Our research group needs its own prosthetic arm for studies on grasp control and touch feedback: a right below-elbow arm with a motorised hand, driven by the wearer's forearm muscles. We'd build about 20 a year. Our reference wearer measures 80 mm across the elbow, narrowing to 68 just above it, and the stump ends 70 mm beyond the elbow joint. From that joint to the fingertips I want at most 420 mm, the palm under 90 mm wide without the thumb, and the whole arm under 900 g with its battery. The hand has to bolt to the usual 1/2-20 UNF wrist thread.

It should do a power grasp, key grip, three-finger grasp and fine pinch, close within 1.5 s and pinch with 5 N at the fingertips. With the arm hanging down, it must briefly hold a 23 kg bag on four hooked fingers, or 17 kg on any one finger, even with the power off. The hand must turn on the forearm at least 80° each way and stay put against 1.5 N m. Fingers will get knocked against tables and mustn't snap. We need at least five muscle sites with a couple of spare channels, and touch signals from thumb, index and middle finger. A charge should last a 4-hour session with 500 grasps. It charges from 5 V USB, and the charger must never be connected to the wearer's skin. Use is indoors and dry, apart from sweat in the socket.

Aim for €3,000 an arm in parts and workshop time. We're a small prototype workshop: our printers only run rigid plastics, and there's no money for production tooling, though a few simple moulds are fine.

**Design reasoning**

## Holding is the big load, moving is the small one

A 23 kg bag is 226 N, or 56 N a finger. The palm pad keeps the handle 20 mm from the knuckles, so each finger holds 1.1 N m. With 17 kg on one finger it is 167 N × 20 mm = 3.3 N m. This needs fully curled fingers: in a looser hook the handle can slide to the middle joint, and 167 N × 37 mm = 6.2 N m overloads the wheel. The controller must close the hook first.

Pinching needs far less. Near straight, a coupled finger's tip moves about 130 mm per radian of knuckle, so 5 N takes 0.65 N m. The drive therefore has to hold five times what it must move, without power.

## Choices that shape the arm

| Question | Taken | Alternative, and why it loses |
|---|---|---|
| Where the motors go | In the hand, one per axis | In the forearm, pulling tendons: they would have to pass through the 12.7 mm wrist stud beside the cable, and twist whenever the hand is turned |
| What holds the bag | Worm and wheel, 20:1 | Spur gears, 20:1: 3.3 / 20 = 0.165 N m comes back to a motor that has no brake without power |
| Middle finger joint | Crossed link from the palm | Its own motor: 32 + 12.5 mm to the worm's centre = 44.5, in a 37.1 mm phalanx |
| Finger body | Soft, one piece | Rigid phalanges on pins: a sideways knock goes straight into the knuckle |
| Palm | Sintered nylon | Milled aluminium: stronger, but 2.7 times as heavy for the same shape, and pocketed from several sides for 20 a year |
| Forearm rotation | Friction joint, set by the other hand | A seventh drive: turns with only 0.95 N m and needs another muscle command |

The cost aim decides the nylon palm, and brushed catalogue gearmotors instead of brushless ones.

## Six equal drives

Each axis has a 6 V gearmotor, 10 × 12 mm in section, with 0.16 N m at stall and 330 rpm unloaded. At an assumed 30% worm efficiency it gives 0.16 × 20 × 0.3 = 0.96 N m, taken as 0.95, at 330 / 20 = 16.5 rpm, or 99°/s.

| Axis | Needed for 5 N | Available |
|---|---|---|
| Finger, near straight | 0.65 N m | 0.95 |
| Thumb flexion, 63.5 mm lever | 0.32 N m | 0.95 |
| Thumb opposition, up to 94 mm | 0.47 N m | 0.95 |

The battery current is capped at 4 A. Three digits at once get 1.33 A each, hence 0.85 N m, which is still enough. More digits share less.

The worm is module 0.6, single start, with a 4.9° lead angle. It locks while friction stays above tan 4.9° × cos 20° = 0.08. Greased, it may come near that, so locking under a swinging bag has to be tested. At 3.3 N m the tooth force is 3.3 / 0.006 = 550 N. A ball thrust bearing takes it in closing, and a screwed bronze pin takes the thrust of opening, so none reaches the gearbox. If one bronze tooth carries everything, I estimate 360 MPa at its root, against a yield of 400, with the notch left out. That is too close to release without a load test.

## Soft fingers with steel at the root

The bone is one elastomer moulding. Its middle joint is a flexing mesh, and a link of three spring-steel leaves curls it as the knuckle turns. The wheel drives through two 1.5 mm pins at 3.7 mm radius: 3.3 / (2 × 0.0037) = 446 N each. The elastomer can't bear that, so two 0.8 mm steel plates are moulded into the fork.

## A thumb with its motor inside

Opposition turns on a pivot in the palm, driven by a motor that lies across it. The flexion motor sits inside the thumb, where it only has to pass wires over the root. An aluminium mount joins the two axes. Ranges are −10 to 80° and −10 to 90°.

## Carrying the bag to the elbow

Four motors lie side by side at the fingers' 19 mm pitch. Ribs stand between them, on a floor that is 7 mm thick 35 mm from the wrist. I estimate 40 MPa in the nylon at 23 kg; it breaks at 48. With 17 kg the estimate is 43 MPa on the middle finger and 50 on the index.

At the wrist, a disc spring presses two acetal washers against the collar's web with 710 N. With friction of 0.08 at 18 mm mean radius the joint holds 710 × 2 × 0.018 × 0.08 = 2 N m. A straight pull of 226 N is less than that preload; whether the handle's offset lifts one side has to be tested. Five M2 screws pass the pull into the shell, 45 N each if they share it evenly, and six more join the shell to the socket.

## Socket, signals and charging

The socket hangs on the narrowing above the elbow. Six electrode pairs and a ground rivet, bedded in epoxy, feed an eight-channel board. A two-pole switch connects the battery either to the boards or to the charger, so no charging lead reaches the electrodes.

Battery, ground and data pass through the hollow 1/2-20 wrist bolt. A slotted plate stops the turn at ±90°, before the cable winds up. Touch wires run along the finger bones and cross each middle joint at its centre. The thumb's wires cross its root in a free loop.

The hand has no programming port: a USB charger would fit it, with no switch between it and the electrodes. The hand is programmed on the bench through its wrist cable, unplugged from the forearm first. A loader for the single data wire goes onto the hand board before the board is fitted.

## Pieces and how they are made

| Pieces | Material | Process |
|---|---|---|
| Palm frame, front palm, thumb carrier and nose, wrist holder, tray | PA12 | Powder printed; bearing seats reamed, pin threads tapped |
| Shell | PA12 | Powder printed, painted |
| Socket | Clear resin | Printed, skin side away from the supports |
| Finger and thumb bones | TPE, a polyurethane of 85 Shore A | Simple moulds, as our printers run only rigid plastics |
| Skins, palm pad | Silicone | Cast onto their cores |
| Worms | 42CrMo4 | Turned, bore broached |
| Wheels; support pins | Phosphor bronze | Turned and hobbed; turned |
| Knuckle shafts | Stainless 17-4 PH, aged to H1025 | Turned |
| Thumb shaft, opposition pivot, wrist bolt, wrist nut | Stainless 303 | Turned |
| Wrist hub | Brass C360 | Turned |
| Root plates; link leaves | Spring steel 301; spring steel | Laser cut; two leaves of each link bent |
| Wrist plate, pressure washer; friction washers; battery pad | Stainless 304; acetal; foam tape | Laser cut |
| Collar; thumb mount | Aluminium 6061-T6 | Turned, anodised; milled |
| Circuit boards | FR4 | Bought bare, reflowed |

Motors, encoders, thrust bearings, bushes, disc spring, pins, screws, battery, switch and charger module are bought.

## Order of building and opening

1. Mould the bones round their plates, fit sensors, cast the skins, then pin on links and wheels.
2. Seat the five palm drives and set each worm's end play with its support pin.
3. Fit ring, middle and index fingers, thumb pivot, wrist bolt and hand board.
4. Close the front palm, then add thumb and little finger.
5. Stack the wrist and set its friction.
6. Build up the socket, slide on the shell, then plug in and screw on the hand.

Reaching the hand board means taking off the thumb and little finger first. I accept that for a closed palm.

## Check against the brief

| Target | Verdict |
|---|---|
| Elbow joint to fingertip, 420 mm | Met: 200 + 97 + 78 = 375 |
| Palm under 90 mm | Met: 80.5 over the knuckle screws |
| Under 900 g | To be checked with the metal spine: design figure 720 g, and the pieces add up to about 790 without it |
| Wearer's limb | Met on size: 81 mm inside at the elbow for 80, 73 deep for 70, drawn in to 68 above the elbow; getting it on and comfort to be tested |
| 1/2-20 UNF | Met: the wrist bolt is 12.7 mm, at 1.27 mm pitch |
| Four grips | To be tested; the thumb's ranges are laid out for them |
| Closing in 1.5 s | To be tested: 105° / 99°/s = 1.1 s unloaded, but the soft joints and skins slow the motor |
| 5 N pinch | To be tested: 6.5 N calculated with three digits working |
| 23 kg, power off | Missed: 40 of 48 MPa leaves almost no margin. Lasting loads should stay at half. A dropped bag can hurt, so a metal spine from the knuckle shafts and the worms' thrust bearings to the wrist bolt must carry it instead; its section and weight, within the 110 g left, have to be worked out |
| 17 kg on any one finger | Missed: the nylon bears 50 MPa against 48 on the index, and 43 on the middle finger leaves even less margin than the 23 kg do, so the spine must be sized for this too. The worms' locking, the wheels' teeth and the knuckle shafts are to be tested: bag and worm press on one shaft with 167 + 550 N along the palm and 550 × tan 20° = 200 N across it, 744 N together. Midway between bushes up to 15.4 mm apart, that bends the 3.96 mm shaft to 744 × 15.4 / 4 / 6.1 mm³ = 470 MPa at worst. Annealed 303 yields at about 240, so the shafts are of age-hardened 17-4 PH, which yields at about 1,000 |
| Wrist turn 80° | Met: 90° each way |
| Wrist holds 1.5 N m | To be tested: 2 N m calculated; 0.1 mm of wear costs 9% |
| Knocks | To be tested |
| Five muscle sites, spare channels | Met: six, and two spare |
| Touch on three digits | Met: two sensors each |
| 4 h and 500 grasps | To be tested: 0.1 A × 4 h + 1,000 moves × 1.1 s × 2.3 A = 1.1 Ah of 2.2 |
| 5 V USB, charger off the skin | Met: the two-pole switch parts the charging port from the electrodes, and the hand has no port that a charger fits |
| Indoor use, sweat | To be tested: electrodes are sealed in, the hand has no seals beyond its skins. The rivets' nickel plating can cause a skin allergy, so they need a nickel-free face |
| 20 a year without production tooling | No production tooling; whether seven moulds, for three bones, three skins and the palm pad, count as a few has yet to be asked |
| €3,000 | Not shown: parts and hours, spine included, must be costed before release; nylon prints, brushed motors and catalogue parts serve it |

Still open: the band that holds the socket on stops the elbow about 35° short of straight, so the arm can't hang straight with a bag. You must be asked whether that will do, or the band recut, and its strength under 226 N worked out.

The table of pieces and the model that follows still have the all-nylon palm. It must get its metal spine before I release the arm to you.

design.py (build123d, millimetres) builds the pieces and their assembly, and ends with product, the parts list, where each made piece names the folder of its shop programs. Its other words: bodies: what moves as one, the first standing still; joins: how the copies of a body hold; joints: a tree, each at 0 in the pose drawn; flexible: thin and springy; stops: copies that meet at the end of a range; loops: pins that close a linkage; couples: gears, screws, belts and cables; order: each copy with the way it comes from, and how far; show: about six seconds of the product at work; stands: false if it is held, hung or bolted down; mounted: what a wall, door or bench holds; bends: pressed aside as the other moves; limbs: a latch, tab or flap that bends as part of its piece; yearly: how many are made in a year; spec: the ratings, loads, sizes and flows of such a product; drives: what moves each axis; tools: tool points with their payload; harnesses: wires and cables with their ends, holds and runs, cut to length. Part 1 of 3:

FILE: design.py
"""Below-elbow myoelectric prosthesis, right side, with a six-motor hand and compliant fingers."""
import math
from bisect import bisect
from functools import cache
from itertools import accumulate

from build123d import *


# Forearm, hand and digits each have Z along their length, X out of the palm side and Y across.
# Side profiles are lists of (x, z), turned profiles lists of (r, z).

# ---- Pose
ARM_LEAN, ARM_TOWARD, ARM_ROLL = 33, 26, -20
WRIST_HEIGHT = 195.2
PALM_SET_BACK = 8
GRASP, CURL = 56, 64  # knuckle angles of the two sensing fingers and of the two plain ones
OPPOSITION, THUMB_SPREAD = 12, 72

# ---- Socket and shell, from the collar's rim
SHELL_TOP, SHELL_RIM, SHELL_WALL = -27, -180, 2.4
SHELL_LINE = [(26.2, SHELL_TOP), (44.4, -134), (47.5, SHELL_RIM)]  # a cone that runs out in an arc
SHELL_NECK_R, SHELL_MOUTH_R, SHELL_PLAY = 23.9, 45.1, 0.2
NECK_SCREW_Z, NECK_SCREW_R, NECK_SCREWS = -32, 26.7, [-99 + 72 * k for k in range(5)]
RIM_SCREW_Z, RIM_SCREW_R, RIM_SCREWS = -174.5, 47.5, [a + half for half in (0, 180) for a in (-91, -72, -33)]
SHELL_SCREW, INSERT_D, INSERT_L, INSERT_R = 2, 3, 4, 44.7
SOCKET_WALL, SOCKET_END, SOCKET_EDGE = 3, -124, 1.2
SOCKET_DOME = [(3, SOCKET_END), (10, -125.4), (17, -128.5), (26, -137), (31, -146)]
SOCKET_CONE = (40.5, -169)
ELBOW_Z, CUFF_AZIMUTH = -200, 150
# From the elbow's centre, with X toward the upper arm. Rows: back x, z, front x, z, half width
ELBOW_ROWS = [(-43.2, 19, 43.2, 21, 43.2), (-44, 6, 43.5, 15, 43.5), (-43, -8, 43.5, 11, 43.5), (-38, -22, 44, 8, 43), (-27, -36, 46, 6, 40.5),
              (-12, -46, 50, 3, 37), (2, -55, 56, 0, 37.5), (16, -67, 64, -4, 41)]
SOCKET_TRIM = [(-19, -90), (-13, -39, 10), (18, -37, 20), (34, -13, 20), (24, 15, 10), (90, 15), (90, -90)]
ELBOW_WINDOW = [(-70, 17), (-4, 12, 12), (-4, -10, 16), (-70, -66)]
ELECTRODE_Z, ELECTRODE_GRIP = (-150, -163), 2.5
ELECTRODE_PAIRS = [30, 90, 150, -30, -90, -150]  # this socket uses six of the board's eight channels
TRAY_AZIMUTH, TRAY_Z, TRAY_SCREWS = 20, -120.5, [(-6, -7), (-6, 7)]
BATTERY, BATTERY_FOOT, BATTERY_PAD, BATTERY_SOCKET = (20, 40, 54), (-0.5, 0, -113.5), (46, 24, 1), (-10, -4, 56.8)
SIGNAL_BOARD, SIGNAL_BOARD_AT = (38, 54, 1.6), (7, 0, -81)
SIGNAL_HOLES = [(x, y) for y in (-23.5, 3.5) for x in (-15.5, 15.5)]
PORT_AZIMUTH, PORT_SLOPE, SWITCH_AT, CHARGER_AT = 65, 9.5, (41.2, -114), (36.8, -88)
SWITCH_HOLE, SWITCH_TAGS, SWITCH_POLES, CHARGER = (19.2, 13), {"charge": -7, "common": 0, "run": 7}, 6, (14, 18, 1)

# ---- Friction wrist
COLLAR_R, COLLAR_END, COLLAR_RECESS_R, COLLAR_ROOM_R = 26, -37, 24, 20
WEB_TOP, WEB_UNDER, WEB_BORE, WEB_LEDGE = -4, -8, 19, -3.5
HUB_D, HUB_THREAD, HUB_PITCH, HUB_END, HUB_THREAD_L, HOOK_HOLE = 18.94, 18, 1, -17.5, 7, (2.5, 1.6)
FRICTION_WASHER, PRESSURE_WASHER = (33, 39.6, 1), (24, 39.6, 1)
# The nut sets the disc spring to half its travel: 710 N and 2 N m on two greased washers; 0.1 of wear takes off 9%
DISC_SPRING, DISC_FREE, DISC_FITTED = (18.3, 35.5, 0.9), 2.05, 1.5
NUT_D, NUT_T, NUT_PINS, NUT_PIN_D, NUT_SCREW_L, KEY_HOLE = 28, 5, 11.5, 2.5, 4, 4
PLATE_D, PLATE_T, STOP_R, STOP_PIN, WRIST_TURN = 47, 1.5, 14.5, (3, 6), 90
PLATE_UNDER = WEB_TOP + FRICTION_WASHER[2]
PLATE_TOP = PLATE_UNDER + PLATE_T
NUT_TOP = WEB_UNDER - FRICTION_WASHER[2] - PRESSURE_WASHER[2] - DISC_FITTED
STUD_D, STUD_PITCH, STUD_HOLE = 12.7, 1.27, 13  # 1/2-20 UNF, the standard stud of bolt-on hands
BOLT_AF, BOLT_HEAD, BOLT_L, BOLT_THREAD, BOLT_BORE = 19, 6, 19, 13, 6.5
PALM_BASE, SPIGOT_D, HOLDER_R = 5, 35, 21.5

# ---- Finger linkage: knuckle A, flexure B, link pins C and D, tip E
AD, AB, BC, CD, CE, BE = 8.55, 37.11, 8.78, 37.04, 32.77, 40.38
ANCHOR_ANGLE, FINGER_OPEN, FINGER_TRAVEL = 25, -10, 105
PHALANX_OFF, DIP_AT, DIP_REST = 6.8, 23, 20
CREASE, CREASE_NOTCH = 38, (148, 5.2, 1.8)  # the fold of the middle joint, from the line BA; its notch in the skin: direction, start, width
FORK, LUG_OUT, LUG_R, BONE_HALF, MESH_HALF, TIP_HALF = 3.1, 5, 5.6, 5.6, 3.7, 2.8
ROOT_PLATE_T, ROOT_KEY_D, ROOT_KEYS = 0.8, 3, [(0, 11), (-1, 16), (-2, 20.5)]
ROOT_PLATE = [(-4, -4, 3.9), (4, -4, 3.9), (4.6, 3.5, 4), (3.8, 9), (3.8, 16, 6), (1.4, 24, 3), (-5.4, 24, 3), (-5.4, 10, 0.8), (-3.7, 9.4, 0.8), (-4.6, 3, 4)]
MESH_R, MESH_WALL, MESH_SPOKE, EYE_R = 5.7, 1.1, 0.8, 3.2
POCKET_SLOPE, LINK_SLOT = 33, 0.95
LEAF_T, LEAF_W, LEAF_KNEES, LEAF_HOLE = 0.5, 3.7, [(6, -5.8), (31.5, 3)], 2.1
LEAF_FLAT, LEAF_BOW, LEAF_BEND_R, LEAF_BOW_R = 5.5, 1.4, 2, 70
LINK_PIN, ANCHOR_PIN_L, WHEEL_PIN, WHEEL_PIN_R, WHEEL_PIN_ANGLE = 2, 5, 1.5, 3.7, 45
WIRE_WAY, HANDLE_AT = 2, 20  # the palm pad keeps a bag's handle so far from the knuckles
# Skin rows: z, back, front, half width
PROXIMAL_SKIN = [(3, -8.8, 8.6, 8.2), (12, -9, 8.8, 8.4), (19, -8.9, 8.3, 8.3), (25, -8.5, 7.2, 8.1)]
MIDDLE_SKIN = [(12, -6.8, 6.1, 7.2), (17, -6.3, 5.7, 6.9)]
TIP_SKIN = [(3, -5.5, 5.8, 6.8), (7, -5.3, 6, 6.7), (11, -5, 5.7, 6.4), (14, -4.4, 4.8, 5.7), (16.2, -3.3, 3.4, 4.3), (17.5, -2, 1.8, 2.5), (18, -0.8, 0.5, 0.9)]
KNUCKLE_SKIN_R = 7.4
PAD_SENSOR, TIP_SENSOR, SENSOR_Z, SENSOR_HIGH = (7.6, 7.8, 0.8), (5.2, 7.8, 0.8), 4, 1.3

# ---- Worm drives, 20:1
# A steel worm on a bronze wheel, greased. The wheel's teeth are shifted and topped to pass the link's anchor, and the backlash comes off the worm:
# 17 kg on one finger, 20 from the knuckle, is 3.3 N m and 360 MPa at the root if one tooth bears it all, in hard-drawn bar that yields at 400
MODULE, TEETH, PRESSURE_ANGLE, SHIFT, BACKLASH = 0.6, 20, 20, 0.2, 0.08
WORM_PITCH_R, WORM_R, WORM_ROOT_R, WORM_LEAD = 3.5, 4.1, 2.9, math.pi * MODULE
LEAD_ANGLE = math.degrees(math.atan(MODULE / (2 * WORM_PITCH_R)))
CENTRES = 9.65
WORM_NOSE, WORM_TAIL, WORM_BORE, WORM_FLAT, WORM_BORE_L = 3, -6.5, 3.03, 1.02, 4.4
THRUST_BEARING, THRUST_RACE = (3, 8, 3.5), 1  # F3-8M
THRUST_WALL, NOSE_WALL, NOSE, NOSE_FACE = WORM_TAIL - THRUST_BEARING[2], 3.4, 8, -6
SUPPORT_THREAD, SUPPORT_PITCH, SUPPORT_JOURNAL, SUPPORT_KEY, END_PLAY = 5, 0.8, (2.99, 4), 2.5, 0.05
SUPPORT_CORE = SUPPORT_THREAD - SUPPORT_PITCH  # the nylon is printed with this hole, and tapped
WHEEL_R, WHEEL_W, WHEEL_HUB_D, WHEEL_HUB, WHEEL_SHOULDER, WHEEL_SCREW_Z = 6.5, 6, 9, 8, 3.6, 5.5
BORE, SHAFT_D, SHAFT_FLAT = 4, 3.96, 1.5
KNUCKLE_SHAFT_L, THUMB_SHAFT_L, PIVOT_L, SHAFT_LAND = 19.1, 22.6, 30, 3.4
CLIP, CLIP_GROOVE, CLIP_MOUTH, END_THREAD, END_HOLE = (3.2, 7, 0.6), (4.55, 5.2), 82, 3.7, 5.1  # DIN 6799, from the shaft's tapped end
MOTOR_FACE, MOTOR_W, MOTOR_H, GEARBOX_L, CAN_L, MOTOR_SCREWS = 12.5, 12, 10, 9, 15, 4.5
ENCODER_Z, ENCODER_TAB, MOTOR_L = -26, 6, 32
BUSH_D, BUSH_L, BUSH_FLANGE_D, BUSH_FLANGE = 5.5, 4, 9.5, 0.75
GLUE_GAP, SOFT_GRIP = 0.1, 0.25  # play of bonded seats in prints, and interference of the link pin in polyurethane

# ---- Palm. Rows: z, back, front, little finger's side, thumb's side, fullness behind and in front
PALM_ROWS = [(0, -21.7, 21.7, -21.5, 21.5, 2, 2), (8, -20.2, 22.6, -22.5, 23, 2.1, 2.1), (16, -16.8, 23.2, -26.5, 29, 2.5, 2.4),
             (25, -13.8, 23.5, -32, 35, 3.2, 2.8), (35, -11.8, 23.2, -36, 38, 4.6, 3.2), (46, -10.7, 22.6, -37.7, 38.2, 7, 3.6),
             (58, -10.4, 21.8, -38, 38.2, 8, 3.8), (70, -10.3, 20.2, -38, 38.2, 8, 3.8), (80, -10.2, 17.4, -38, 38.2, 8, 3.8),
             (92, -10, 12.5, -38, 38.2, 6, 3.8), (106, -9.6, 9, -38, 38.2, 5, 3.8)]
PALM_WIDEST, FRAME_WALL, PAD_T, FRONT_WALL = 3, 1.7, 1.9, 1.5
SEAM_X, SEAM_SLOPE = -1.6, 0.05
KNUCKLE_X, KNUCKLE_Z, LITTLE_BACK, FINGER_PITCH = 7.1, 97, 6, 19
FINGERS = {"index": (1.5 * FINGER_PITCH, KNUCKLE_Z, GRASP), "middle": (0.5 * FINGER_PITCH, KNUCKLE_Z, GRASP),
           "ring": (-0.5 * FINGER_PITCH, KNUCKLE_Z, CURL), "little": (-1.5 * FINGER_PITCH, KNUCKLE_Z - LITTLE_BACK, CURL)}
OUTER_SIDE = {"index": 1, "little": -1}
CHEEK_R, CHEEK_IN, CHEEK_SEAT, CHEEK_OUT, BLIND_SEAT = 9, 5.85, 9.5, 10.1, 9.3
HOOKS = [(0, KNUCKLE_Z - MOTOR_FACE, -1), (FINGER_PITCH, KNUCKLE_Z - MOTOR_FACE, -1), (-16, 15.5, 1), (14, 15.5, 1)]
HOOK_X, HOOK_W, HOOK_T, HOOK_BARB = 0.6, 4.6, 1.7, 0.8  # ramped both ways, so that the palm opens again
# A thick floor and ribs carry a hung load from the knuckles to the wrist. Each has two sides and a top line
FLOOR_X, RIB_X, RIB_HALF, RIB_FOOT_HALF = -4.6, 4.2, 1.7, 3.3
FLOOR = [(-24, 26, [(FLOOR_X, 0), (FLOOR_X, 42), (-9, 50)]), (-40, 40, [(FLOOR_X, 0), (FLOOR_X, 35), (-10, 41)]), (14, 24.2, [(FLOOR_X, 35), (-2.6, 38), (-2.6, 51.5)]),
         *((*sides, [(2.4, 7), (2.4, 14), (-3, 15), (FLOOR_X, 22)]) for sides in ((-17, -12.2), (9.9, 16.5)))]
KEELS = {-FINGER_PITCH: [(FLOOR_X, 36.6), (1.4, 48), (1.4, 59), (RIB_X, 68), (RIB_X, 75), (2, 78), (2, 80)],
         0: [(FLOOR_X, 42.5), (RIB_X, 53), (RIB_X, 73), (-2.6, 80)], FINGER_PITCH: [(RIB_X, 50), (RIB_X, 73), (-2.6, 80)]}
KEEL_FEET = [[(FLOOR_X, 41), (-2.6, 45), (-2.6, 52), (-9, 57)], [(0.8, 76.2), (-2.6, 80), (-2.6, 86)]]  # on each side of the motors' sprung cradles
SIDE_RIBS = [(31.8, 40, [(FLOOR_X, 32.5), (-1.4, 36), (-1, 51), (-5, 52)]), (34.7, 40, [(2, 76.2), (2, 86)]),
             (-40, -32.8, [(-1.6, 22), (-1.2, 45), (-5, 46)]), (-40, -34.7, [(1.7, 70.2), (1.7, 80)]), (-22.3, -15.7, [(2, 76.2), (2, 86)])]
BACK_SCREW, BACK_SCREW_L = (-15.2, -9, 19.5), 16
BOARD_X, BOARD_T = 5, 1
BOARD_OUTLINE = [(-35.7, 46), (13.7, 46), (13.7, 53.5), (33.3, 53.5), (33.3, 77), (-33.3, 77), (-33.3, 58.2), (-35.7, 56.6)]
BOARD_HOLES, BOARD_RESTS = [(-FINGER_PITCH, 73.5), (FINGER_PITCH, 58)], [(0, 64), (-FINGER_PITCH, 57)]
MOTOR_SOCKETS, WRIST_SOCKET, TOUCH_SOCKETS = [7.6, -4.3, -16.2, -28.1, -24.5, 5.2], (-14.8, 56.2), [(4.5, 59.5), (-26, 60.8)]

# ---- Thumb
PIVOT_X, PIVOT_Y, PIVOT_WHEEL_Z = 10.6, 20, 30
PIVOT_SEATS, PIVOT_BLOCK, PIVOT_BLOCK_R = (25.55, 47.85), 4, 4.4
NOTCH_Y, NOTCH_Z = 9, (26, 51)
THUMB_ROOT, OPPOSITION_RANGE, SPREAD_RANGE = (30.4, 3, 56), (-10, 80), (-10, 90)
MOUNT_HALF, TINE_T, MOUNT_BOSS, MOUNT_STEP, MOUNT_SCREW_Z = 5, 4.4, (38, 47), 18.4, 42.5
# Mount outline: x, z, corner radius
MOUNT_OUTLINE = [(-5, 38, 1), (6, 38, 3.5), (10, 35.5, 3), (19.5, 35.5, 4), (20.4, 46, 3.5), (35, 53.2, 4.5), (35, 60.6, 3), (25.4, 60.6, 4), (18.4, 50.4, 3.5),
                 (11, 50.4, 3), (6, 47, 3.5), (-5, 47, 1)]
EAR_IN, EAR_OUT, THUMB_HALF, THUMB_BACK, THUMB_NECK = 8.15, 9.7, 11.3, -16.3, 14
MOTOR_SEAT, THUMB_INSERT_L, WORM_ROOM = 1.1, 3, 4.8
NOSE_SLOT = [(4.3, -NOSE), (6.4, -5.4)]  # a T-slot: half width and floor of each step
THUMB_TIP_AT = (-9.1, 0, 46)
THUMB_SKIN = [(THUMB_NECK - 1, -17.9, 0.4, 11), (22, -17.9, 0.4, 10.7), (32, -17.9, 0.3, 10.3), (40, -17.7, 0.3, 10), (47, -16.2, 0.8, 9.6), (53, -14, 1.8, 9),
              (58, -11.4, 2.2, 8), (61, -9, 1.6, 6.2), (62.8, -6.4, 0, 3.8), (63.5, -4, -2, 1.2)]

ADD, CUT, COMMON = Mode.ADD, Mode.SUBTRACT, Mode.INTERSECT


# ---------------------------------------------------------------- Geometry

def sin(a):
    return math.sin(math.radians(a))


def cos(a):
    return math.cos(math.radians(a))


def step(start, length, angle):
    """The side point that lies length from start, at an angle from Z toward X."""
    return start[0] + length * sin(angle), start[1] + length * cos(angle)


def corner(a, b, opposite):
    return math.degrees(math.acos((a * a + b * b - opposite * opposite) / (2 * a * b)))


def linkage(knuckle):
    """Pins D and C and the middle phalanx's angle, seen from the first phalanx."""
    d = step((0, 0), AD, -knuckle - ANCHOR_ANGLE)
    bd = math.dist(d, (0, AB))
    crank = 180 - corner(bd, BC, CD) + corner(AB, bd, AD)
    return d, step((0, AB), BC, crank), crank - corner(BC, BE, CE) - PHALANX_OFF


def point(frame, x=0, y=0, z=0):
    return list((frame * Pos(x, y, z)).position)


def way(frame, x=0, y=0, z=0):
    return list(((frame * Pos(x, y, z)).position - frame.position).normalized())


def side(frame, x, z):
    return tuple(point(frame, x, 0, z)[::2])


def radial(azimuth, r, z, slope=0):
    """A place on the forearm's wall, with Z pointing out of it."""
    return Rot(0, 0, azimuth) * Pos(r, 0, z) * Rot(0, 90 - slope, 0)


def facing(sign):
    """Turns Z to +Y or -Y."""
    return Rot(-90 * sign, 0, 0)


def phalanx(knuckle):
    return Pos(0, 0, AB) * Rot(0, linkage(knuckle)[2], 0)


def fingertip(knuckle):
    return phalanx(knuckle) * Pos(-0.5, 0, DIP_AT) * Rot(0, DIP_REST, 0)


def thumb_on_mount(spread):
    return Pos(*THUMB_ROOT) * Rot(0, spread, 0) * Rot(0, 0, 180)


def electrode(azimuth, z):
    (r0, z0), (r1, z1) = SOCKET_DOME[-1], SOCKET_CONE
    slope = math.degrees(math.atan2(r1 - r0, z0 - z1))
    return radial(TRAY_AZIMUTH + azimuth, r0 + (r1 - r0) * (z - z0) / (z1 - z0), z, slope) * Pos(0, 0, (ELECTRODE_GRIP - SOCKET_WALL) / 2)


ELECTRODES = [electrode(a, z) for a in ELECTRODE_PAIRS for z in ELECTRODE_Z] + [electrode(0, sum(ELECTRODE_Z) / 2)]
SHELL_SCREWS = [radial(a, NECK_SCREW_R, NECK_SCREW_Z) for a in NECK_SCREWS] + [radial(a, RIM_SCREW_R, RIM_SCREW_Z) for a in RIM_SCREWS]
INSERTS = [radial(a, INSERT_R, RIM_SCREW_Z) for a in RIM_SCREWS]
SWITCH_SEAT, CHARGER_SEAT = (radial(PORT_AZIMUTH, *at, PORT_SLOPE) for at in (SWITCH_AT, CHARGER_AT))
BATTERY_SEAT = Pos(*BATTERY_FOOT)
ELBOW = Rot(0, 0, CUFF_AZIMUTH) * Pos(0, 0, ELBOW_Z)
NUT_SCREW = radial(PORT_AZIMUTH, HUB_THREAD / 2 + NUT_SCREW_L, NUT_TOP - NUT_T / 2)
ON_X = Plane.YZ.location  # a board's X, Y and Z along Y, Z and X
WRIST_IN_PALM = Rot(0, PALM_SET_BACK, 0)
KNUCKLES = {name: Pos(KNUCKLE_X, y, z) for name, (y, z, _) in FINGERS.items()}
PIVOT_DRIVE = Pos(PIVOT_X, PIVOT_Y, PIVOT_WHEEL_Z) * facing(1)
PALM_DRIVES = [*KNUCKLES.values(), PIVOT_DRIVE]
ANCHOR = step((0, 0), AD, -ANCHOR_ANGLE)
THUMB_TIP = Pos(*THUMB_TIP_AT) * Rot(0, DIP_REST, 0)
THUMB_DRIVE = Rot(180, 0, 0)
SENSOR_END = SENSOR_Z + PAD_SENSOR[0]


# ---------------------------------------------------------------- Features, for use inside BuildPart

def block(xs, ys, zs, mode=ADD):
    add(Solid.make_box(*(abs(b - a) for a, b in (xs, ys, zs)), Plane((min(xs), min(ys), min(zs)))), mode=mode)


def rod(d, start, end, mode=ADD):
    along = Vector(end) - Vector(start)
    add(Solid.make_cylinder(d / 2, along.length, Plane(start, z_dir=along)), mode=mode)


def cross_rod(d, at, y0, y1, mode=ADD):
    rod(d, (at[0], y0, at[1]), (at[0], y1, at[1]), mode)


def side_face(profile, y=0):
    """A side profile; a third number rounds that corner."""
    face = Face(Wire.make_polygon([(p[0], 0, p[1]) for p in profile]))
    for x, z, r in (p for p in profile if len(p) == 3):
        face = face.fillet_2d(r, [face.vertices().sort_by_distance((x, 0, z))[0]])
    return face.moved(Pos(0, y, 0))


def slab(profile, y0, y1, mode=ADD):
    add(Solid.extrude(side_face(profile, y0), (0, y1 - y0, 0)), mode=mode)


def turned(profile, mode=ADD):
    add(Solid.revolve(side_face(profile), 360, Axis.Z), mode=mode)


def hexagon(across_flats, z0, z1, mode=ADD):
    r = across_flats / 2 / cos(30)
    add(Solid.extrude(Face(Wire.make_polygon([(r * cos(a), r * sin(a), z0) for a in range(0, 360, 60)])), (0, 0, z1 - z0)), mode=mode)


def section(back, front, y0, y1, fullness, widest=0.5, count=16, quartered=True):
    """A smooth outline between two side points; fullness 2 is an ellipse and 8 nearly square."""
    back, front = (Vector(x, (y0 + y1) / 2, z) for x, z in (back, front))
    middle, fine = back + (front - back) * widest, []
    for a in range(0, 361):
        end, power = (back, fullness[0]) if cos(a) > 0 else (front, fullness[1])
        fine.append(middle + (end - middle) * abs(cos(a)) ** (2 / power) + Vector(0, math.copysign(abs(sin(a)) ** (2 / power), sin(a)) * (y1 - y0) / 2, 0))
    run = [0, *accumulate((b - a).length for a, b in zip(fine, fine[1:]))]
    spots = [(bisect(run, s := run[-1] * (k + 0.5) / count) - 1, s) for k in range(count)]
    points = [fine[i] + (fine[i + 1] - fine[i]) * ((s - run[i]) / (run[i + 1] - run[i])) for i, s in spots]
    if not quartered:
        return Wire([Edge.make_spline(points, periodic=True, parameters=list(range(count + 1)))])
    ring, quarter = points * 2, count // 4
    heading = lambda k: (ring[k + 1] - ring[k - 1]) * 2 / 3 - (ring[k + 2] - ring[k - 2]) / 12
    return Wire([Edge.make_spline(ring[k:k + quarter + 1], [heading(k), heading(k + quarter)], parameters=list(range(quarter + 1)), scale=False) for k in range(0, count, quarter)])


def flowing(rows, count):
    """Rows at even steps, on curves that pass through the given ones without overshooting them."""
    steps = [math.dist(a[:5], b[:5]) for a, b in zip(rows, rows[1:])]
    rates = [[(v - u) / h for u, v in zip(a, b)] for a, b, h in zip(rows, rows[1:], steps)]
    slopes = [rates[0], *([2 * p * q / (p + q) if p * q > 0 else 0 for p, q in zip(a, b)] for a, b in zip(rates, rates[1:])), rates[-1]]
    run, even = [0, *accumulate(steps)], []
    for i in range(count):
        k = min(bisect(run, s := run[-1] * i / (count - 1)), len(steps)) - 1
        t, h = (s - run[k]) / steps[k], steps[k]
        even.append([(1 + 2 * t) * (1 - t) ** 2 * a + t * (1 - t) ** 2 * h * p + t * t * (3 - 2 * t) * b + t * t * (t - 1) * h * q
                     for a, b, p, q in zip(rows[k], rows[k + 1], slopes[k], slopes[k + 1])])
    return even


def skin_rows(frame, rows, fullness):
    return [(*side(frame, back, z), *side(frame, front, z), half, fullness) for z, back, front, half in rows]


def digit(rows, count):
    return Solid.make_loft([section(r[:2], r[2:4], -r[4], r[4], (r[5], r[5])) for r in flowing(rows, count)])


# ---------------------------------------------------------------- Forearm

def socket_form(inset):
    """The limb's shape about the elbow's centre: 81 inside across the condyles, and drawn in to 68 above them, so that the arm hangs on them."""
    stump = [(-r, z - ELBOW_Z, r, z - ELBOW_Z, r) for r, z in (*SOCKET_DOME, SOCKET_CONE)]
    rows, sections = flowing(stump + ELBOW_ROWS, 26), []
    for k, (x0, z0, x1, z1, half) in enumerate(rows):
        a, b = rows[max(k - 1, 0)], rows[min(k + 1, len(rows) - 1)]
        slope = math.degrees(math.atan2(2 * (b[4] - a[4]), math.hypot(b[0] + b[2] - a[0] - a[2], b[1] + b[3] - a[1] - a[3])))
        across, half = math.degrees(math.atan2(x1 - x0, z1 - z0)), half - inset * cos(slope)
        sections.append(section(step((x0, z0), inset, across + slope), step((x1, z1), inset, across + 180 - slope), -half, half, (2, 2)))
    return Solid.make_loft(sections)


def make_socket():
    """A three-quarter socket: the elbow's point stands out of a window, and the band above it lets the arm straighten to about 35 degrees."""
    band = SHELL_MOUTH_R - SHELL_PLAY
    with BuildPart() as cup:
        add(socket_form(0))
        add(socket_form(SOCKET_WALL), mode=CUT)
        for opening in (SOCKET_TRIM, ELBOW_WINDOW):
            slab(opening, -60, 60, CUT)
        walls = cup.faces().filter_by(GeomType.BSPLINE)
        fillet([edge for edge in (cup.faces() - walls).edges() if edge in walls.edges()], SOCKET_EDGE)
    with BuildPart() as socket:
        add(cup.part.moved(ELBOW))
        turned([(38, -166), (band - 0.6, -169), (band, -169.6), (band, SHELL_RIM + 0.5), (41.6, SHELL_RIM + 0.5)])
        with Locations(Rot(0, 0, TRAY_AZIMUTH)):
            for x, y in TRAY_SCREWS:
                rod(6.4, (x, y, TRAY_Z), (x, y, SOCKET_END - SOCKET_WALL))
                rod(1.7, (x, y, TRAY_Z), (x, y, TRAY_Z - 5.5), CUT)
        with Locations(*ELECTRODES):
            turned([(0, 2), (3.7, 2), (3.7, 0), (2.05, 0), (2.05, -ELECTRODE_GRIP), (3.7, -ELECTRODE_GRIP), (3.7, -5), (0, -5)], CUT)
        with Locations(*INSERTS):
            rod(INSERT_D + GLUE_GAP, (0, 0, 1), (0, 0, -INSERT_L - 0.5), CUT)
    return socket.part


def make_shell():
    lining = [(26.2, -41), (SHELL_LINE[1][0] - SHELL_WALL, SHELL_LINE[1][1]), (SHELL_MOUTH_R, -166)]
    with BuildPart() as shell:
        with BuildSketch(Plane.XZ.rotated((0, 0, 60))):
            with BuildLine():
                for start, bend, end in (SHELL_LINE, lining):
                    TangentArc(bend, end, tangent=Line(start, bend) % 1)
                Polyline(SHELL_LINE[-1], (SHELL_MOUTH_R + 0.5, SHELL_RIM), (SHELL_MOUTH_R, SHELL_RIM + 0.5), lining[-1])
                Polyline(lining[0], (SHELL_NECK_R, COLLAR_END - 1), (SHELL_NECK_R, SHELL_TOP - 0.5), (SHELL_NECK_R + 0.5, SHELL_TOP), SHELL_LINE[0])
            make_face()
        revolve(axis=Axis.Z)
        fillet(shell.edges().group_by(Axis.Z)[0].sort_by(SortBy.LENGTH)[-1], 1.2)
        with Locations(*SHELL_SCREWS):
            turned([(0, 2), (2.24, 2), (2.24, 0), (1.15, -1.09), (1.15, -4), (0, -4)], CUT)
        with Locations(SWITCH_SEAT):
            for margin, zs, mode in ((2.5, (0, -SHELL_WALL), ADD), (1, (-SHELL_WALL, -8), CUT), (0, (1, -8), CUT)):
                block(*((-size / 2 - margin, size / 2 + margin) for size in SWITCH_HOLE), zs, mode)
        with Locations(CHARGER_SEAT):
            block((-8.8, 8.8), (-10.8, 10.8), (-2.2, -6.2))
            block((-7.2, 7.2), (-9.2, 9.2), (-5.2, -7), CUT)
            block((-1.8, 1.8), (-4.1, 4.1), (1, -7), CUT)
    return shell.part


def make_tray():
    """Stands on the socket's end, with the battery on one side and the signal board on the other"""
    thick, wide, _ = BATTERY
    back, top = BATTERY_FOOT[0] + BATTERY_PAD[2], SIGNAL_BOARD_AT[2] + 19
    with BuildPart() as tray:
        block((back - thick + 2, back + 2.4), (-wide / 2 - 1.9, wide / 2 + 1.9), (TRAY_Z, TRAY_Z + 2))
        block((back, back + 2.4), (-wide / 2 - 1.9, wide / 2 + 1.9), (TRAY_Z, top))
        for s in (-1, 1):  # cheeks beside the battery, and rails that keep it off the screws' heads
            slab([(back, TRAY_Z), (back, top - 8), (back - 4, top - 8), (back - thick + 2, TRAY_Z + 10), (back - thick + 2, TRAY_Z)], s * (wide / 2 + 0.3), s * (wide / 2 + 1.9))
            block((back - thick + 2, back), (s * 12, s * 16), (TRAY_Z, BATTERY_FOOT[2]))
        with Locations(Pos(*SIGNAL_BOARD_AT) * ON_X):
            for x, y in SIGNAL_HOLES:
                rod(5.2, (x, y, 0), (x, y, -6))
                rod(1.7, (x, y, 0), (x, y, -5.6), CUT)
        for x, y in TRAY_SCREWS:
            rod(2.5, (x, y, TRAY_Z), (x, y, TRAY_Z + 2), CUT)
    return tray.part


def make_plate(size, holes=(), radius=1):
    with BuildPart() as plate:
        with BuildSketch():
            RectangleRounded(size[0], size[1], radius)
            for at in holes:
                with Locations(at):
                    Circle(1.25, mode=CUT)
        extrude(amount=size[2])
    return plate.part


def make_battery_pad():
    return make_plate(BATTERY_PAD, radius=2)


def make_signal_board():
    return make_plate(SIGNAL_BOARD, SIGNAL_HOLES, 2)


def make_battery():
    with BuildPart() as battery:
        Box(*BATTERY, align=(Align.MAX, Align.CENTER, Align.MIN))
        fillet(battery.edges().filter_by(Axis.Z), 2)
        with Locations(BATTERY_SOCKET):  # XT30
            block((-5.2, 5.2), (-12, 0), (-3, 2.7))
            block((-4.5, 4.5), (-6.2, 0), (-2, 2), CUT)
    return battery.part


def make_charger():
    with BuildPart() as charger:
        block((-CHARGER[0] / 2, CHARGER[0] / 2), (-CHARGER[1] / 2, CHARGER[1] / 2), (-5.2, -5.2 - CHARGER[2]))
        block((-1.5, 1.5), (-3.8, 3.8), (-0.3, -5.2))  # micro USB socket
        block((-0.9, 0.9), (-3.45, 3.45), (0, -4), CUT)
        block((1, 5), (-7, -3), (-6.2, -8.2))  # boost coil
        block((1, 5), (1, 5), (-6.2, -7.1))  # charge controller
    return charger.part


def make_switch_body():
    x, y = (size / 2 - 0.15 for size in SWITCH_HOLE)
    with BuildPart() as body:
        slab([(-10.5, 0), (10.5, 0), (10.5, 1.8, 0.9), (-10.5, 1.8, 0.9)], -7.5, 7.5)
        block((-x, x), (-y, y), (0, -12))
        for s in (-1, 1):
            slab([(s * (x - 1), -SHELL_WALL), (s * (x + 0.6), -SHELL_WALL), (s * (x - 0.6), -11), (s * (x - 1), -11)], -2, 2)  # sprung wings
            for at in SWITCH_TAGS.values():
                block((at - 0.3, at + 0.3), (s * SWITCH_POLES / 2 - 1.2, s * SWITCH_POLES / 2 + 1.2), (-12, -17))
        Sphere(6.3, mode=CUT)
    return body.part


def make_switch_rocker():
    with BuildPart() as rocker:
        Sphere(6.1)
        block((-7, 7), (-7, 7), (-3, -7), CUT)
        slab([(-7, 1.6), (0, 1.6), (7, 4.2), (7, 7), (-7, 7)], -7, 7, CUT)
    return rocker.part


# ---------------------------------------------------------------- Wrist

def make_collar():
    spigot, bore = SHELL_NECK_R - SHELL_PLAY, WEB_BORE / 2
    with BuildPart() as collar:
        turned([(COLLAR_RECESS_R, 0), (COLLAR_R - 0.8, 0), (COLLAR_R, -0.8), (COLLAR_R, SHELL_TOP), (spigot, SHELL_TOP), (spigot, COLLAR_END + 0.6),
                (spigot - 0.6, COLLAR_END), (COLLAR_ROOM_R, COLLAR_END), (COLLAR_ROOM_R, WEB_UNDER), (bore, WEB_UNDER),
                (bore, WEB_TOP - 0.5), (bore + 0.5, WEB_TOP), (COLLAR_ROOM_R, WEB_TOP), (COLLAR_ROOM_R, WEB_LEDGE), (COLLAR_RECESS_R, WEB_LEDGE)])
        with Locations(NUT_SCREW):  # for the key that locks the wrist nut
            rod(KEY_HOLE, (0, 0, 0), (0, 0, 15), CUT)
        with Locations(*SHELL_SCREWS[:len(NECK_SCREWS)]):
            rod(SHELL_SCREW, (0, 0, 0), (0, 0, -9), CUT)
        rod(STOP_PIN[0], (STOP_R, 0, WEB_TOP), (STOP_R, 0, WEB_UNDER), CUT)
    return collar.part


def make_wrist_hub():
    """The nut of the wrist bolt and the wrist's journal; its outer thread carries the nut that sets the friction."""
    r, thread, (d, deep) = HUB_D / 2, HUB_THREAD / 2, HOOK_HOLE
    with BuildPart() as hub:
        turned([(STUD_D / 2, PLATE_UNDER), (r, PLATE_UNDER), (r, WEB_UNDER), (thread, WEB_UNDER - 0.5), (thread, HUB_END + 0.7), (thread - 0.7, HUB_END), (STUD_D / 2, HUB_END)])
        with Locations(radial(90, r, (PLATE_UNDER + WEB_UNDER) / 2)):  # for a hook spanner
            turned([(0, 1), (d / 2, 1), (d / 2, -deep), (0, -deep - 0.3 * d)], CUT)
    return hub.part


def make_wrist_nut():
    blank = make_washer(HUB_THREAD, NUT_D, NUT_T)
    with BuildPart() as nut:
        add(blank)
        for y in (-NUT_PINS, NUT_PINS):  # for a pin spanner
            rod(NUT_PIN_D, (0, y, 0), (0, y, NUT_T), CUT)
        rod(3, (0, 0, NUT_T / 2), (NUT_D, 0, NUT_T / 2), CUT)
    return nut.part


def make_disc_spring():
    bore, outside, thick = DISC_SPRING
    with BuildPart() as disc:
        turned([(bore / 2, 0), (outside / 2, DISC_FITTED - thick), (outside / 2, DISC_FITTED), (bore / 2, thick)])
    return disc.part


def make_washer(bore, outside, thick):
    with BuildPart() as washer:
        turned([(bore / 2, 0), (outside / 2, 0), (outside / 2, thick), (bore / 2, thick)])
    return washer.part


def make_friction_washer():
    return make_washer(*FRICTION_WASHER)


def make_pressure_washer():
    return make_washer(*PRESSURE_WASHER)


def make_wrist_plate():
    """Its slot ends the wrist's turn before the cable winds up."""
    with BuildPart() as plate:
        with BuildSketch():
            Circle(PLATE_D / 2)
            Circle(STUD_HOLE / 2, mode=CUT)
            SlotArc(Edge.make_circle(STOP_R, start_angle=-WRIST_TURN, end_angle=WRIST_TURN), STOP_PIN[0] + 0.3, mode=CUT)
            with Locations((-STOP_R, 0)):
                Circle(STOP_PIN[0] / 2 + 0.05, mode=CUT)
        extrude(amount=PLATE_T)
    return plate.part


def make_wrist_holder():
    r = SPIGOT_D / 2 + SHELL_PLAY
    with BuildPart() as holder:
        turned([(r, PLATE_TOP), (HOLDER_R - 1, PLATE_TOP), (HOLDER_R - 0.2, PALM_BASE, 1), (r + 0.5, PALM_BASE), (r, PALM_BASE - 0.5)])
    return holder.part


def make_wrist_bolt():
    r = STUD_D / 2
    with BuildPart() as bolt:
        hexagon(BOLT_AF, 0, BOLT_HEAD)
        turned([(0, 0), (r, 0), (r, 1 - BOLT_L), (r - 1, -BOLT_L), (0, -BOLT_L)])
        rod(BOLT_BORE, (0, 0, BOLT_HEAD), (0, 0, -BOLT_L), CUT)
    return bolt.part


# ---------------------------------------------------------------- Palm

@cache
def palm_form(inset):
    rows, sections = flowing(PALM_ROWS, 16), []
    for k, (z, back, front, y0, y1, *fullness) in enumerate(rows):
        a, b = rows[max(k - 1, 0)], rows[min(k + 1, len(rows) - 1)]
        walls = [inset * math.hypot(1, (b[i] - a[i]) / (b[0] - a[0]) * (z > 10)) for i in (1, 2, 3, 4)]
        back, front = back + walls[0], front - walls[1]
        sections.append(section((back, z), (front, z), y0 + walls[2], y1 - walls[3], fullness, (PALM_WIDEST - back) / (front - back), 40, False))
    return Solid.make_loft(sections)


def seam(z, drop=0):
    return SEAM_X + SEAM_SLOPE * z - drop, z


def palm_length(start, short, step_y):
    """The stretch from start above the collar's rim to short of the stepped row of knuckles."""
    with BuildPart() as stretch:
        block((-40, 40), (-50, 50), (-5, KNUCKLE_Z - short))
        block((-40, 40), (-50, step_y), (KNUCKLE_Z - LITTLE_BACK - short, 120), CUT)
        with Locations(WRIST_IN_PALM):
            block((-60, 60), (-60, 60), (start, -30), CUT)
    return stretch.part


def frame_ribs():
    """Motor cradles, thumb bearings, board posts, snap ledges and bars for cable ties"""
    can = -MOTOR_FACE - GEARBOX_L - 0.1
    with BuildPart() as cradle:
        block((-30, -CENTRES + 2.4), (-7.3, 7.3), (can, can - 7))
        rod(MOTOR_W + 0.1, (-CENTRES, 0, can), (-CENTRES, 0, can - 7), CUT)
        block((-30, -CENTRES - MOTOR_H / 2), (-4, 4), (-MOTOR_FACE, can - 7))
    with BuildPart() as ribs:
        with Locations(*PALM_DRIVES):
            add(cradle.part)
        with Locations(PIVOT_DRIVE):
            slab([(-30, THRUST_WALL), (MOTOR_H / 2 - CENTRES, THRUST_WALL), (MOTOR_H / 2 - CENTRES, -MOTOR_FACE), (2.4 - CENTRES, can), (-30, can)], -7.3, 7.3)
            block((-30, NOSE_FACE), (-4.6, 4.6), (NOSE_WALL, NOSE))
        mount = Pos(PIVOT_X, PIVOT_Y) * Rot(0, 0, OPPOSITION_RANGE[1])  # the thumb's mount lands on this post, its stop and home
        (x0, y0, _), (x1, y1, _) = (point(mount, x, MOUNT_HALF) for x in (11.5, 15))
        with BuildSketch(Plane.XY.offset(45.5)):
            Polygon((-30, y0), (x0, y0), (x1, y1), (-30, y1), align=None)
        extrude(amount=4.5)
        for z0, z1 in ((PIVOT_SEATS[0] - PIVOT_BLOCK, PIVOT_SEATS[0]), (PIVOT_SEATS[1], PIVOT_SEATS[1] + PIVOT_BLOCK)):
            block((-30, PIVOT_X), (PIVOT_Y - PIVOT_BLOCK_R, PIVOT_Y + PIVOT_BLOCK_R), (z0, z1))
            rod(2 * PIVOT_BLOCK_R, (PIVOT_X, PIVOT_Y, z0), (PIVOT_X, PIVOT_Y, z1))
        keels = [(y - half, y + half, top) for y, line in KEELS.items() for half, tops in ((RIB_HALF, [line]), (RIB_FOOT_HALF, KEEL_FEET)) for top in tops]
        for y0, y1, top in FLOOR + keels + SIDE_RIBS:
            slab([(-30, top[0][1]), *top, (-30, top[-1][1])], y0, y1)
        for y, z in BOARD_HOLES:
            rod(5, (-30, y, z), (BOARD_X, y, z))
        block((0, 16), (7.6, 9.8), (23.6, 25.5))
        slab([(0.2, 16.5), (2, 16.5), (4.6, 23.2), (2.4, 23.2)], -3.6, -1.7)
        for y, z in BOARD_RESTS:
            rod(3, (-30, y, z), (BOARD_X, y, z))
        for y, z, s in HOOKS:
            slab([(-30, z - 2.5 * s), (-30, z), (HOOK_X - 0.6, z), (HOOK_X, z + 0.8 * s), (HOOK_X + 1.2, z + 0.8 * s), (HOOK_X + 1.8, z), (HOOK_X + 1.8, z - 2.5 * s)], y - 2.5, y + 2.5)
    return ribs.part


def frame_pockets():
    """Worm troughs, finger gaps and all holes of the frame."""
    trough = WORM_R + 0.4
    with BuildPart() as pockets:
        for name, knuckle in KNUCKLES.items():
            with Locations(knuckle):
                block((-CENTRES - ENCODER_TAB - 0.1, 0), (-5, 5), (ENCODER_Z - MOTOR_FACE + 0.3, ENCODER_Z - MOTOR_FACE - 1.3))
                block((NOSE_FACE, 12), (-CHEEK_IN, CHEEK_IN), (THRUST_WALL, 12))
                rod(2 * trough, (-CENTRES, 0, THRUST_WALL), (-CENTRES, 0, NOSE_WALL))
                block((-CENTRES, 0), (-trough, trough), (THRUST_WALL, NOSE_WALL))
                for s in (-1, 1):
                    if OUTER_SIDE.get(name) == s:  # recess for an outer bush's flange
                        cross_rod(BUSH_FLANGE_D + 0.4, (0, 0), s * CHEEK_SEAT, s * 12)
                    cross_rod(BUSH_D, (0, 0), 0, s * (BLIND_SEAT if (name, s) in (("little", 1), ("ring", -1)) else CHEEK_SEAT))
                    cross_rod(LINK_PIN + 0.5, ANCHOR, 0, s * (12 if (name, s) != ("little", 1) else 3))
        with Locations(*PALM_DRIVES):
            block((-CENTRES - MOTOR_H / 2, 0), (-MOTOR_W / 2 - 0.1, MOTOR_W / 2 + 0.1), (-MOTOR_FACE, -MOTOR_FACE - GEARBOX_L - 0.1))
            for d, z in ((3.4, WORM_TAIL), (4.3, 1 - MOTOR_FACE)):  # the wall round the motor's shaft carries the thrust bearing
                rod(d, (-CENTRES, 0, z), (-CENTRES, 0, -MOTOR_FACE - 0.1))
                block((-CENTRES, 0), (-d / 2, d / 2), (z, -MOTOR_FACE - 0.1))
        with Locations(PIVOT_DRIVE):
            rod(SUPPORT_CORE, (-CENTRES, 0, 0), (-CENTRES, 0, NOSE + 0.1))
            rod(SUPPORT_THREAD + 0.4, (-CENTRES, 0, NOSE + 0.1), (-CENTRES, 0, 25))
        rod(BUSH_D, (PIVOT_X, PIVOT_Y, PIVOT_SEATS[0] - PIVOT_BLOCK - 1), (PIVOT_X, PIVOT_Y, PIVOT_SEATS[1] + PIVOT_BLOCK + 1))
        for y, z in BOARD_HOLES:
            rod(1.7, (BOARD_X, y, z), (BOARD_X - 6.5, y, z))
        with Locations(Pos(*BACK_SCREW) * Rot(0, -90, 0)):
            turned([(0, 3), (2.4, 3), (2.4, 0), (1.25, 0), (1.25, -BACK_SCREW_L), (0, -BACK_SCREW_L)])
        with Locations(WRIST_IN_PALM):  # the wrist bolt slides in from the front and is held by its flats
            rod(STUD_HOLE, (0, 0, -5), (0, 0, PALM_BASE))
            block((0, 25), (-STUD_HOLE / 2, STUD_HOLE / 2), (-5, PALM_BASE))
            hexagon(BOLT_AF + 0.3, PALM_BASE, PALM_BASE + BOLT_HEAD + 0.5)
            block((0, 25), (-BOLT_AF / 2 - 0.15, BOLT_AF / 2 + 0.15), (PALM_BASE, PALM_BASE + BOLT_HEAD + 0.5))
            rod(STOP_PIN[0] + GLUE_GAP, (-STOP_R, 0, -5), (-STOP_R, 0, PLATE_UNDER + 0.2 + STOP_PIN[1]))
    return pockets.part


def make_palm_frame():
    ribs, pockets = frame_ribs(), frame_pockets()
    stretch, whole = palm_length(PALM_BASE + 2, MOTOR_FACE, -FINGER_PITCH), palm_length(PALM_BASE, -NOSE, -FINGER_PITCH)
    with BuildPart() as room:
        add(stretch)
        add(ribs, mode=CUT)
        add(palm_form(FRAME_WALL), mode=COMMON)
    with BuildPart() as frame:
        slab([(-40, -5), seam(-5), seam(110), (-40, 110)], -50, 50)
        add(ribs)
        add(whole, mode=COMMON)
        for z, y0, y1 in ((KNUCKLE_Z, -FINGER_PITCH, 50), (KNUCKLE_Z - LITTLE_BACK, -50, -FINGER_PITCH)):  # rounded nose
            with Locations((KNUCKLE_X - CENTRES, 0, z)):
                slab([(4.4, 7.6), (-5.4, 1.5, 7), (-8.6, -14), (-12, -14), (-12, 12), (4.4, 12)], y0, y1, CUT)
        add(palm_form(0), mode=COMMON)
        add(room.part, mode=CUT)
        with BuildPart():
            with Locations(WRIST_IN_PALM):
                turned([(0, PLATE_TOP), (SPIGOT_D / 2 - 0.5, PLATE_TOP), (SPIGOT_D / 2, PLATE_TOP + 0.5), (SPIGOT_D / 2, PALM_BASE + 4), (0, PALM_BASE + 4)])
            rod(5.6, BACK_SCREW, (BACK_SCREW[0] + 1.5, *BACK_SCREW[1:]))
            for name, (y, z, _) in FINGERS.items():
                with Locations((KNUCKLE_X - CENTRES, y, z)):  # the worm's housing stands out as a knuckle
                    turned([(0, -8), (6, -8), (6, NOSE, 2.8), (0, NOSE)])
                    slab([(-3, 2), (4, 2), (4, NOSE), (0, NOSE, 1)], -CHEEK_IN, CHEEK_IN)  # the bone's heel lands here, the finger's stop and home
                for s in (-1, 1):
                    cross_rod(2 * CHEEK_R, (KNUCKLE_X, z), y + s * LUG_OUT, y + s * (CHEEK_OUT if OUTER_SIDE.get(name) == s else CHEEK_SEAT))
        add(pockets, mode=CUT)
        with BuildPart(), Locations(*KNUCKLES.values()):  # ears for the link's anchor pin
            for s in (-1, 1):
                slab([(-7, NOSE_WALL), (-0.6, NOSE_WALL), (-0.6, 11, 2.6), (-7, 11, 2.8)], s * LINK_SLOT, s * (FORK - 0.25))
        with BuildPart(mode=CUT), Locations(*KNUCKLES.values()):
            cross_rod(LINK_PIN, ANCHOR, -FORK, FORK)
            cross_rod(2 * WHEEL_R + 0.5, (0, 0), -FORK, FORK)
            rod(SUPPORT_CORE, (-CENTRES, 0, 0), (-CENTRES, 0, 12))
            slab([(-5, 6), (-5, 9), (-7.4, 9)], -LINK_SLOT, LINK_SLOT)
    return frame.part


def board_notch():
    """The board's corner reaches into the front palm's wall, and the pad closes over it."""
    with BuildPart() as notch:
        block((-20, 12), (-45, -31), (45.2, 58))
    return notch.part


def front_extent(lip=0):
    """What the front palm and its pad cover: all before the seam but the thumb's notch."""
    stretch = palm_length(PALM_BASE, MOTOR_FACE - FRONT_WALL, 0.3 - FINGER_PITCH)
    with BuildPart() as extent:
        slab([(40, -5), seam(-5), *([seam(34), seam(34, lip), seam(60, lip), seam(60)] if lip else []), seam(110), (40, 110)], -50, 50)
        add(stretch, mode=COMMON)
        with BuildSketch(Plane.YZ):
            with Locations((NOTCH_Y + 25, sum(NOTCH_Z) / 2)):
                RectangleRounded(50, NOTCH_Z[1] - NOTCH_Z[0], 4)
        extrude(amount=40, both=True, mode=CUT)
    return extent.part


def make_front_palm():
    extent, stretch = front_extent(lip=1.2), palm_length(0, MOTOR_FACE, 0.3 + FRONT_WALL - FINGER_PITCH)
    notch = board_notch()
    with BuildPart() as room:
        add(stretch)
        for y, z, s in HOOKS:
            face, back = z + 0.9 * s, z + (0.9 + HOOK_T) * s
            slab([(30, face), (HOOK_X, face), (HOOK_X - 0.6, face - HOOK_BARB * s), (HOOK_X - 1, face - HOOK_BARB * s), (HOOK_X - 2.6, face + 0.3 * s), (HOOK_X - 2.6, back), (30, back)],
                 y - HOOK_W / 2, y + HOOK_W / 2, CUT)
        rod(5.4, (FLOOR_X, *BACK_SCREW[1:]), (30, *BACK_SCREW[1:]), CUT)
    with BuildPart() as hooks:
        add(stretch)
        add(room.part, mode=CUT)
    with BuildPart() as front:
        add(extent)
        add(hooks.part)
        add(palm_form(PAD_T), mode=COMMON)
        add(room.part & palm_form(PAD_T + FRONT_WALL), mode=CUT)
        add(notch, mode=CUT)
        with BuildPart(mode=CUT):
            rod(1.7, (FLOOR_X, *BACK_SCREW[1:]), (FLOOR_X + 7, *BACK_SCREW[1:]))
            with Locations(KNUCKLES["index"], KNUCKLES["middle"]):  # ways for the sensor wires
                block((-7.6, 3.8), (-8.5, 0), (-MOTOR_FACE - 0.2, -9))
    return front.part


def make_palm_pad():
    extent = front_extent()
    with BuildPart() as pad:
        add(extent)
        add(palm_form(0), mode=COMMON)
        add(palm_form(PAD_T), mode=CUT)
    return pad.part


def make_hand_board():
    with BuildPart() as board:
        with BuildSketch() as outline:
            Polygon(*BOARD_OUTLINE, align=None)
            fillet(outline.vertices(), 1)
            with Locations(*BOARD_HOLES):
                Circle(1.25, mode=CUT)
        extrude(amount=BOARD_T)
    return board.part


# ---------------------------------------------------------------- Drives

def make_motor():
    end = -GEARBOX_L - CAN_L
    xs, ys = (-MOTOR_H / 2, MOTOR_H / 2), (-MOTOR_W / 2, MOTOR_W / 2)
    with BuildPart() as motor:
        rod(MOTOR_W, (0, 0, -GEARBOX_L), (0, 0, end))
        block(xs, (-7, 7), (0, end), COMMON)
        for z0, z1 in ((0, -1.5), (-4.8, -5.4), (1 - GEARBOX_L, -GEARBOX_L)):  # gearbox plates
            block(xs, ys, (z0, z1))
        rod(5.8, (1.8, -1.8, -5.4), (1.8, -1.8, -7.6))  # a middle gear
        rod(4, (0, 0, 0), (0, 0, 0.8))
        rod(3.06, (0, 0, 1), (0, 0, -2), CUT)
        rod(5, (0, 0, end), (0, 0, end - 1))
        for s in (-1, 1):
            rod(2, (s * 3.9, s * 4.9, -1), (s * 3.9, s * 4.9, -GEARBOX_L))
            rod(1.6, (0, s * MOTOR_SCREWS, 0), (0, s * MOTOR_SCREWS, -1.5), CUT)
            block((-0.9, 0.9), (s * 3.8, s * 4.2), (end, ENCODER_Z - 1))  # terminals
    return motor.part


def make_motor_shaft():
    with BuildPart() as shaft:
        turned([(0, -4.5), (3.5, -4.5), (3.5, -1.7), (1.5, -1.7), (1.5, 9.7), (1.2, 10), (0, 10)])
        block((1, 2), (-2, 2), (1, 10), CUT)
    return shaft.part


def make_encoder():
    with BuildPart() as encoder:
        block((-ENCODER_TAB, MOTOR_H / 2), (-5.3, 5.3), (ENCODER_Z, ENCODER_Z - 1))
        chamfer(encoder.edges().filter_by(Axis.Z), 1)
        rod(1, (0, 0, ENCODER_Z), (0, 0, -MOTOR_L))
        rod(7.6, (0, 0, 2.5 - MOTOR_L), (0, 0, -MOTOR_L))  # six-pole magnet
        for s in (-1, 1):
            block((-0.9, 0.9), (s * 3.8, s * 4.2), (ENCODER_Z, ENCODER_Z - 1), CUT)
            block((1.8, 3.4), (s * 0.8, s * 3.6), (ENCODER_Z - 1, ENCODER_Z - 2.2))  # Hall switches
    return encoder.part


def worm_gap(r):
    return WORM_LEAD / 2 + BACKLASH + 2 * (r - WORM_PITCH_R) * sin(PRESSURE_ANGLE) / cos(PRESSURE_ANGLE)


def make_worm():
    """Slides on the motor's D-shaft between its thrust bearing and its support pin, so that no thrust reaches the gearbox."""
    gap = [(r, s * worm_gap(r) / 2) for r, s in ((WORM_ROOT_R, -1), (WORM_R + 0.1, -1), (WORM_R + 0.1, 1), (WORM_ROOT_R, 1))]
    groove = Solid.sweep(side_face(gap), Wire([Edge.make_helix(WORM_LEAD, WORM_LEAD, WORM_PITCH_R)]), is_frenet=True)
    bore, floor = WORM_BORE / 2, WORM_NOSE - WORM_BORE_L
    with BuildPart() as hole:
        rod(WORM_BORE, (0, 0, WORM_TAIL), (0, 0, floor))
        block((WORM_FLAT, 2), (-2, 2), (WORM_TAIL, floor), CUT)
        turned([(0, WORM_NOSE), (bore, WORM_NOSE), (bore, floor), (1.425, floor), (1.425, floor - 0.5), (0, floor - 1.35)])
    with BuildPart() as worm:
        with Locations(Rot(0, 0, 90)):
            turned([(0, WORM_NOSE), (WORM_R - 0.5, WORM_NOSE), (WORM_R, WORM_NOSE - 0.5), (WORM_R, WORM_TAIL + 0.5), (WORM_R - 0.5, WORM_TAIL), (0, WORM_TAIL)])
        add(hole.part, mode=CUT)
        for turn in range(-5, 2):
            add(groove.moved(Pos(0, 0, turn * WORM_LEAD + WORM_LEAD / 2)), mode=CUT, clean=False)
    return worm.part


def make_thrust_bearing():
    """The housing washer with the caged balls; the shaft washer is the moving part."""
    bore, outside, high = THRUST_BEARING
    with BuildPart() as bearing:
        rod(outside - 0.2, (0, 0, 0), (0, 0, THRUST_RACE))
        rod(outside - 0.6, (0, 0, THRUST_RACE), (0, 0, high - THRUST_RACE))
        rod(bore + 0.2, (0, 0, 0), (0, 0, high), CUT)
    return bearing.part


def make_support_pin():
    """Screwed in until the worm has its end play, then locked from outside with a threadlocker for plastics. Its shoulder takes the lighter thrust of opening."""
    r, journal, shoulder = SUPPORT_THREAD / 2, SUPPORT_JOURNAL[0] / 2, WORM_NOSE + END_PLAY
    tip = shoulder - SUPPORT_JOURNAL[1]
    with BuildPart() as pin:
        turned([(0, tip), (journal - 0.3, tip), (journal, tip + 0.3), (journal, shoulder), (r - 0.4, shoulder), (r, shoulder + 0.4), (r, NOSE), (0, NOSE)])
        hexagon(SUPPORT_KEY, NOSE - 2, NOSE, CUT)
        turned([(0, NOSE), (SUPPORT_KEY / 2 - 0.05, NOSE), (SUPPORT_KEY / 2 - 0.05, NOSE - 2.5), (0, NOSE - 3.2)], CUT)
    return pin.part


def wheel_teeth():
    """Involute teeth that lean by the worm's lead angle, with a tooth on +X at mid width. They are run in on their worm in place of a throat"""
    pitch = MODULE * TEETH / 2 / cos(LEAD_ANGLE)
    base, root, tip = pitch * cos(PRESSURE_ANGLE), pitch - (1.25 - SHIFT) * MODULE, WHEEL_R
    twist = math.degrees(WHEEL_W / 2 * sin(LEAD_ANGLE) / cos(LEAD_ANGLE) / pitch)

    def half(r):
        involute = [math.tan(a) - a for a in (math.radians(PRESSURE_ANGLE), math.acos(min(base / r, 1)))]
        return 90 / TEETH + math.degrees(involute[0] - involute[1] + SHIFT * MODULE * sin(PRESSURE_ANGLE) / base)

    def outline(z, turn):
        edges, foot = [], half(base) + 1.2
        for k in range(TEETH):
            at = lambda r, a: (r * cos(turn + 360 * k / TEETH + a), r * sin(turn + 360 * k / TEETH + a), z)
            edges += [Edge.make_line(at(root, -foot), at(base, -half(base))), Edge.make_three_point_arc(*(at(r, -half(r)) for r in (base, pitch, tip))),
                      Edge.make_three_point_arc(at(tip, -half(tip)), at(tip, 0), at(tip, half(tip))), Edge.make_three_point_arc(*(at(r, half(r)) for r in (tip, pitch, base))),
                      Edge.make_line(at(base, half(base)), at(root, foot)), Edge.make_line(at(root, foot), at(root, 360 / TEETH - foot))]
        return Wire(edges)

    return Solid.make_loft([outline(-WHEEL_W / 2, -twist), outline(WHEEL_W / 2, twist)], ruled=True)


WHEEL_PINS = [(WHEEL_PIN_R * cos(a), WHEEL_PIN_R * sin(a)) for a in (-WHEEL_PIN_ANGLE, WHEEL_PIN_ANGLE)]


def make_finger_wheel():
    with BuildPart() as wheel:
        add(wheel_teeth())
        Cylinder(BORE / 2, WHEEL_W, mode=CUT)
        with Locations(*WHEEL_PINS):
            Cylinder(WHEEL_PIN / 2, WHEEL_W, mode=CUT)
    return wheel.part


def make_thumb_wheel():
    with BuildPart() as wheel:
        add(wheel_teeth())
        rod(WHEEL_HUB_D, (0, 0, -WHEEL_SHOULDER), (0, 0, WHEEL_HUB))
        rod(BORE, (0, 0, -WHEEL_SHOULDER), (0, 0, WHEEL_HUB), CUT)
        rod(3, (0, 0, WHEEL_SCREW_Z), (5, 0, WHEEL_SCREW_Z), CUT)
    return wheel.part


def make_pin(d, length, lead=None):
    r, lead = d / 2, lead or d / 10
    with BuildPart() as pin:
        turned([(0, 0), (r - lead, 0), (r, lead), (r, length - lead), (r - lead, length), (0, length)])
    return pin.part


def make_anchor_pin():
    blank = make_pin(LINK_PIN, ANCHOR_PIN_L, 0.3)
    with BuildPart() as pin:
        add(blank)
        rod(LINK_PIN - 0.8, (0, 0, 0), (0, 0, ANCHOR_PIN_L), CUT)
    return pin.part
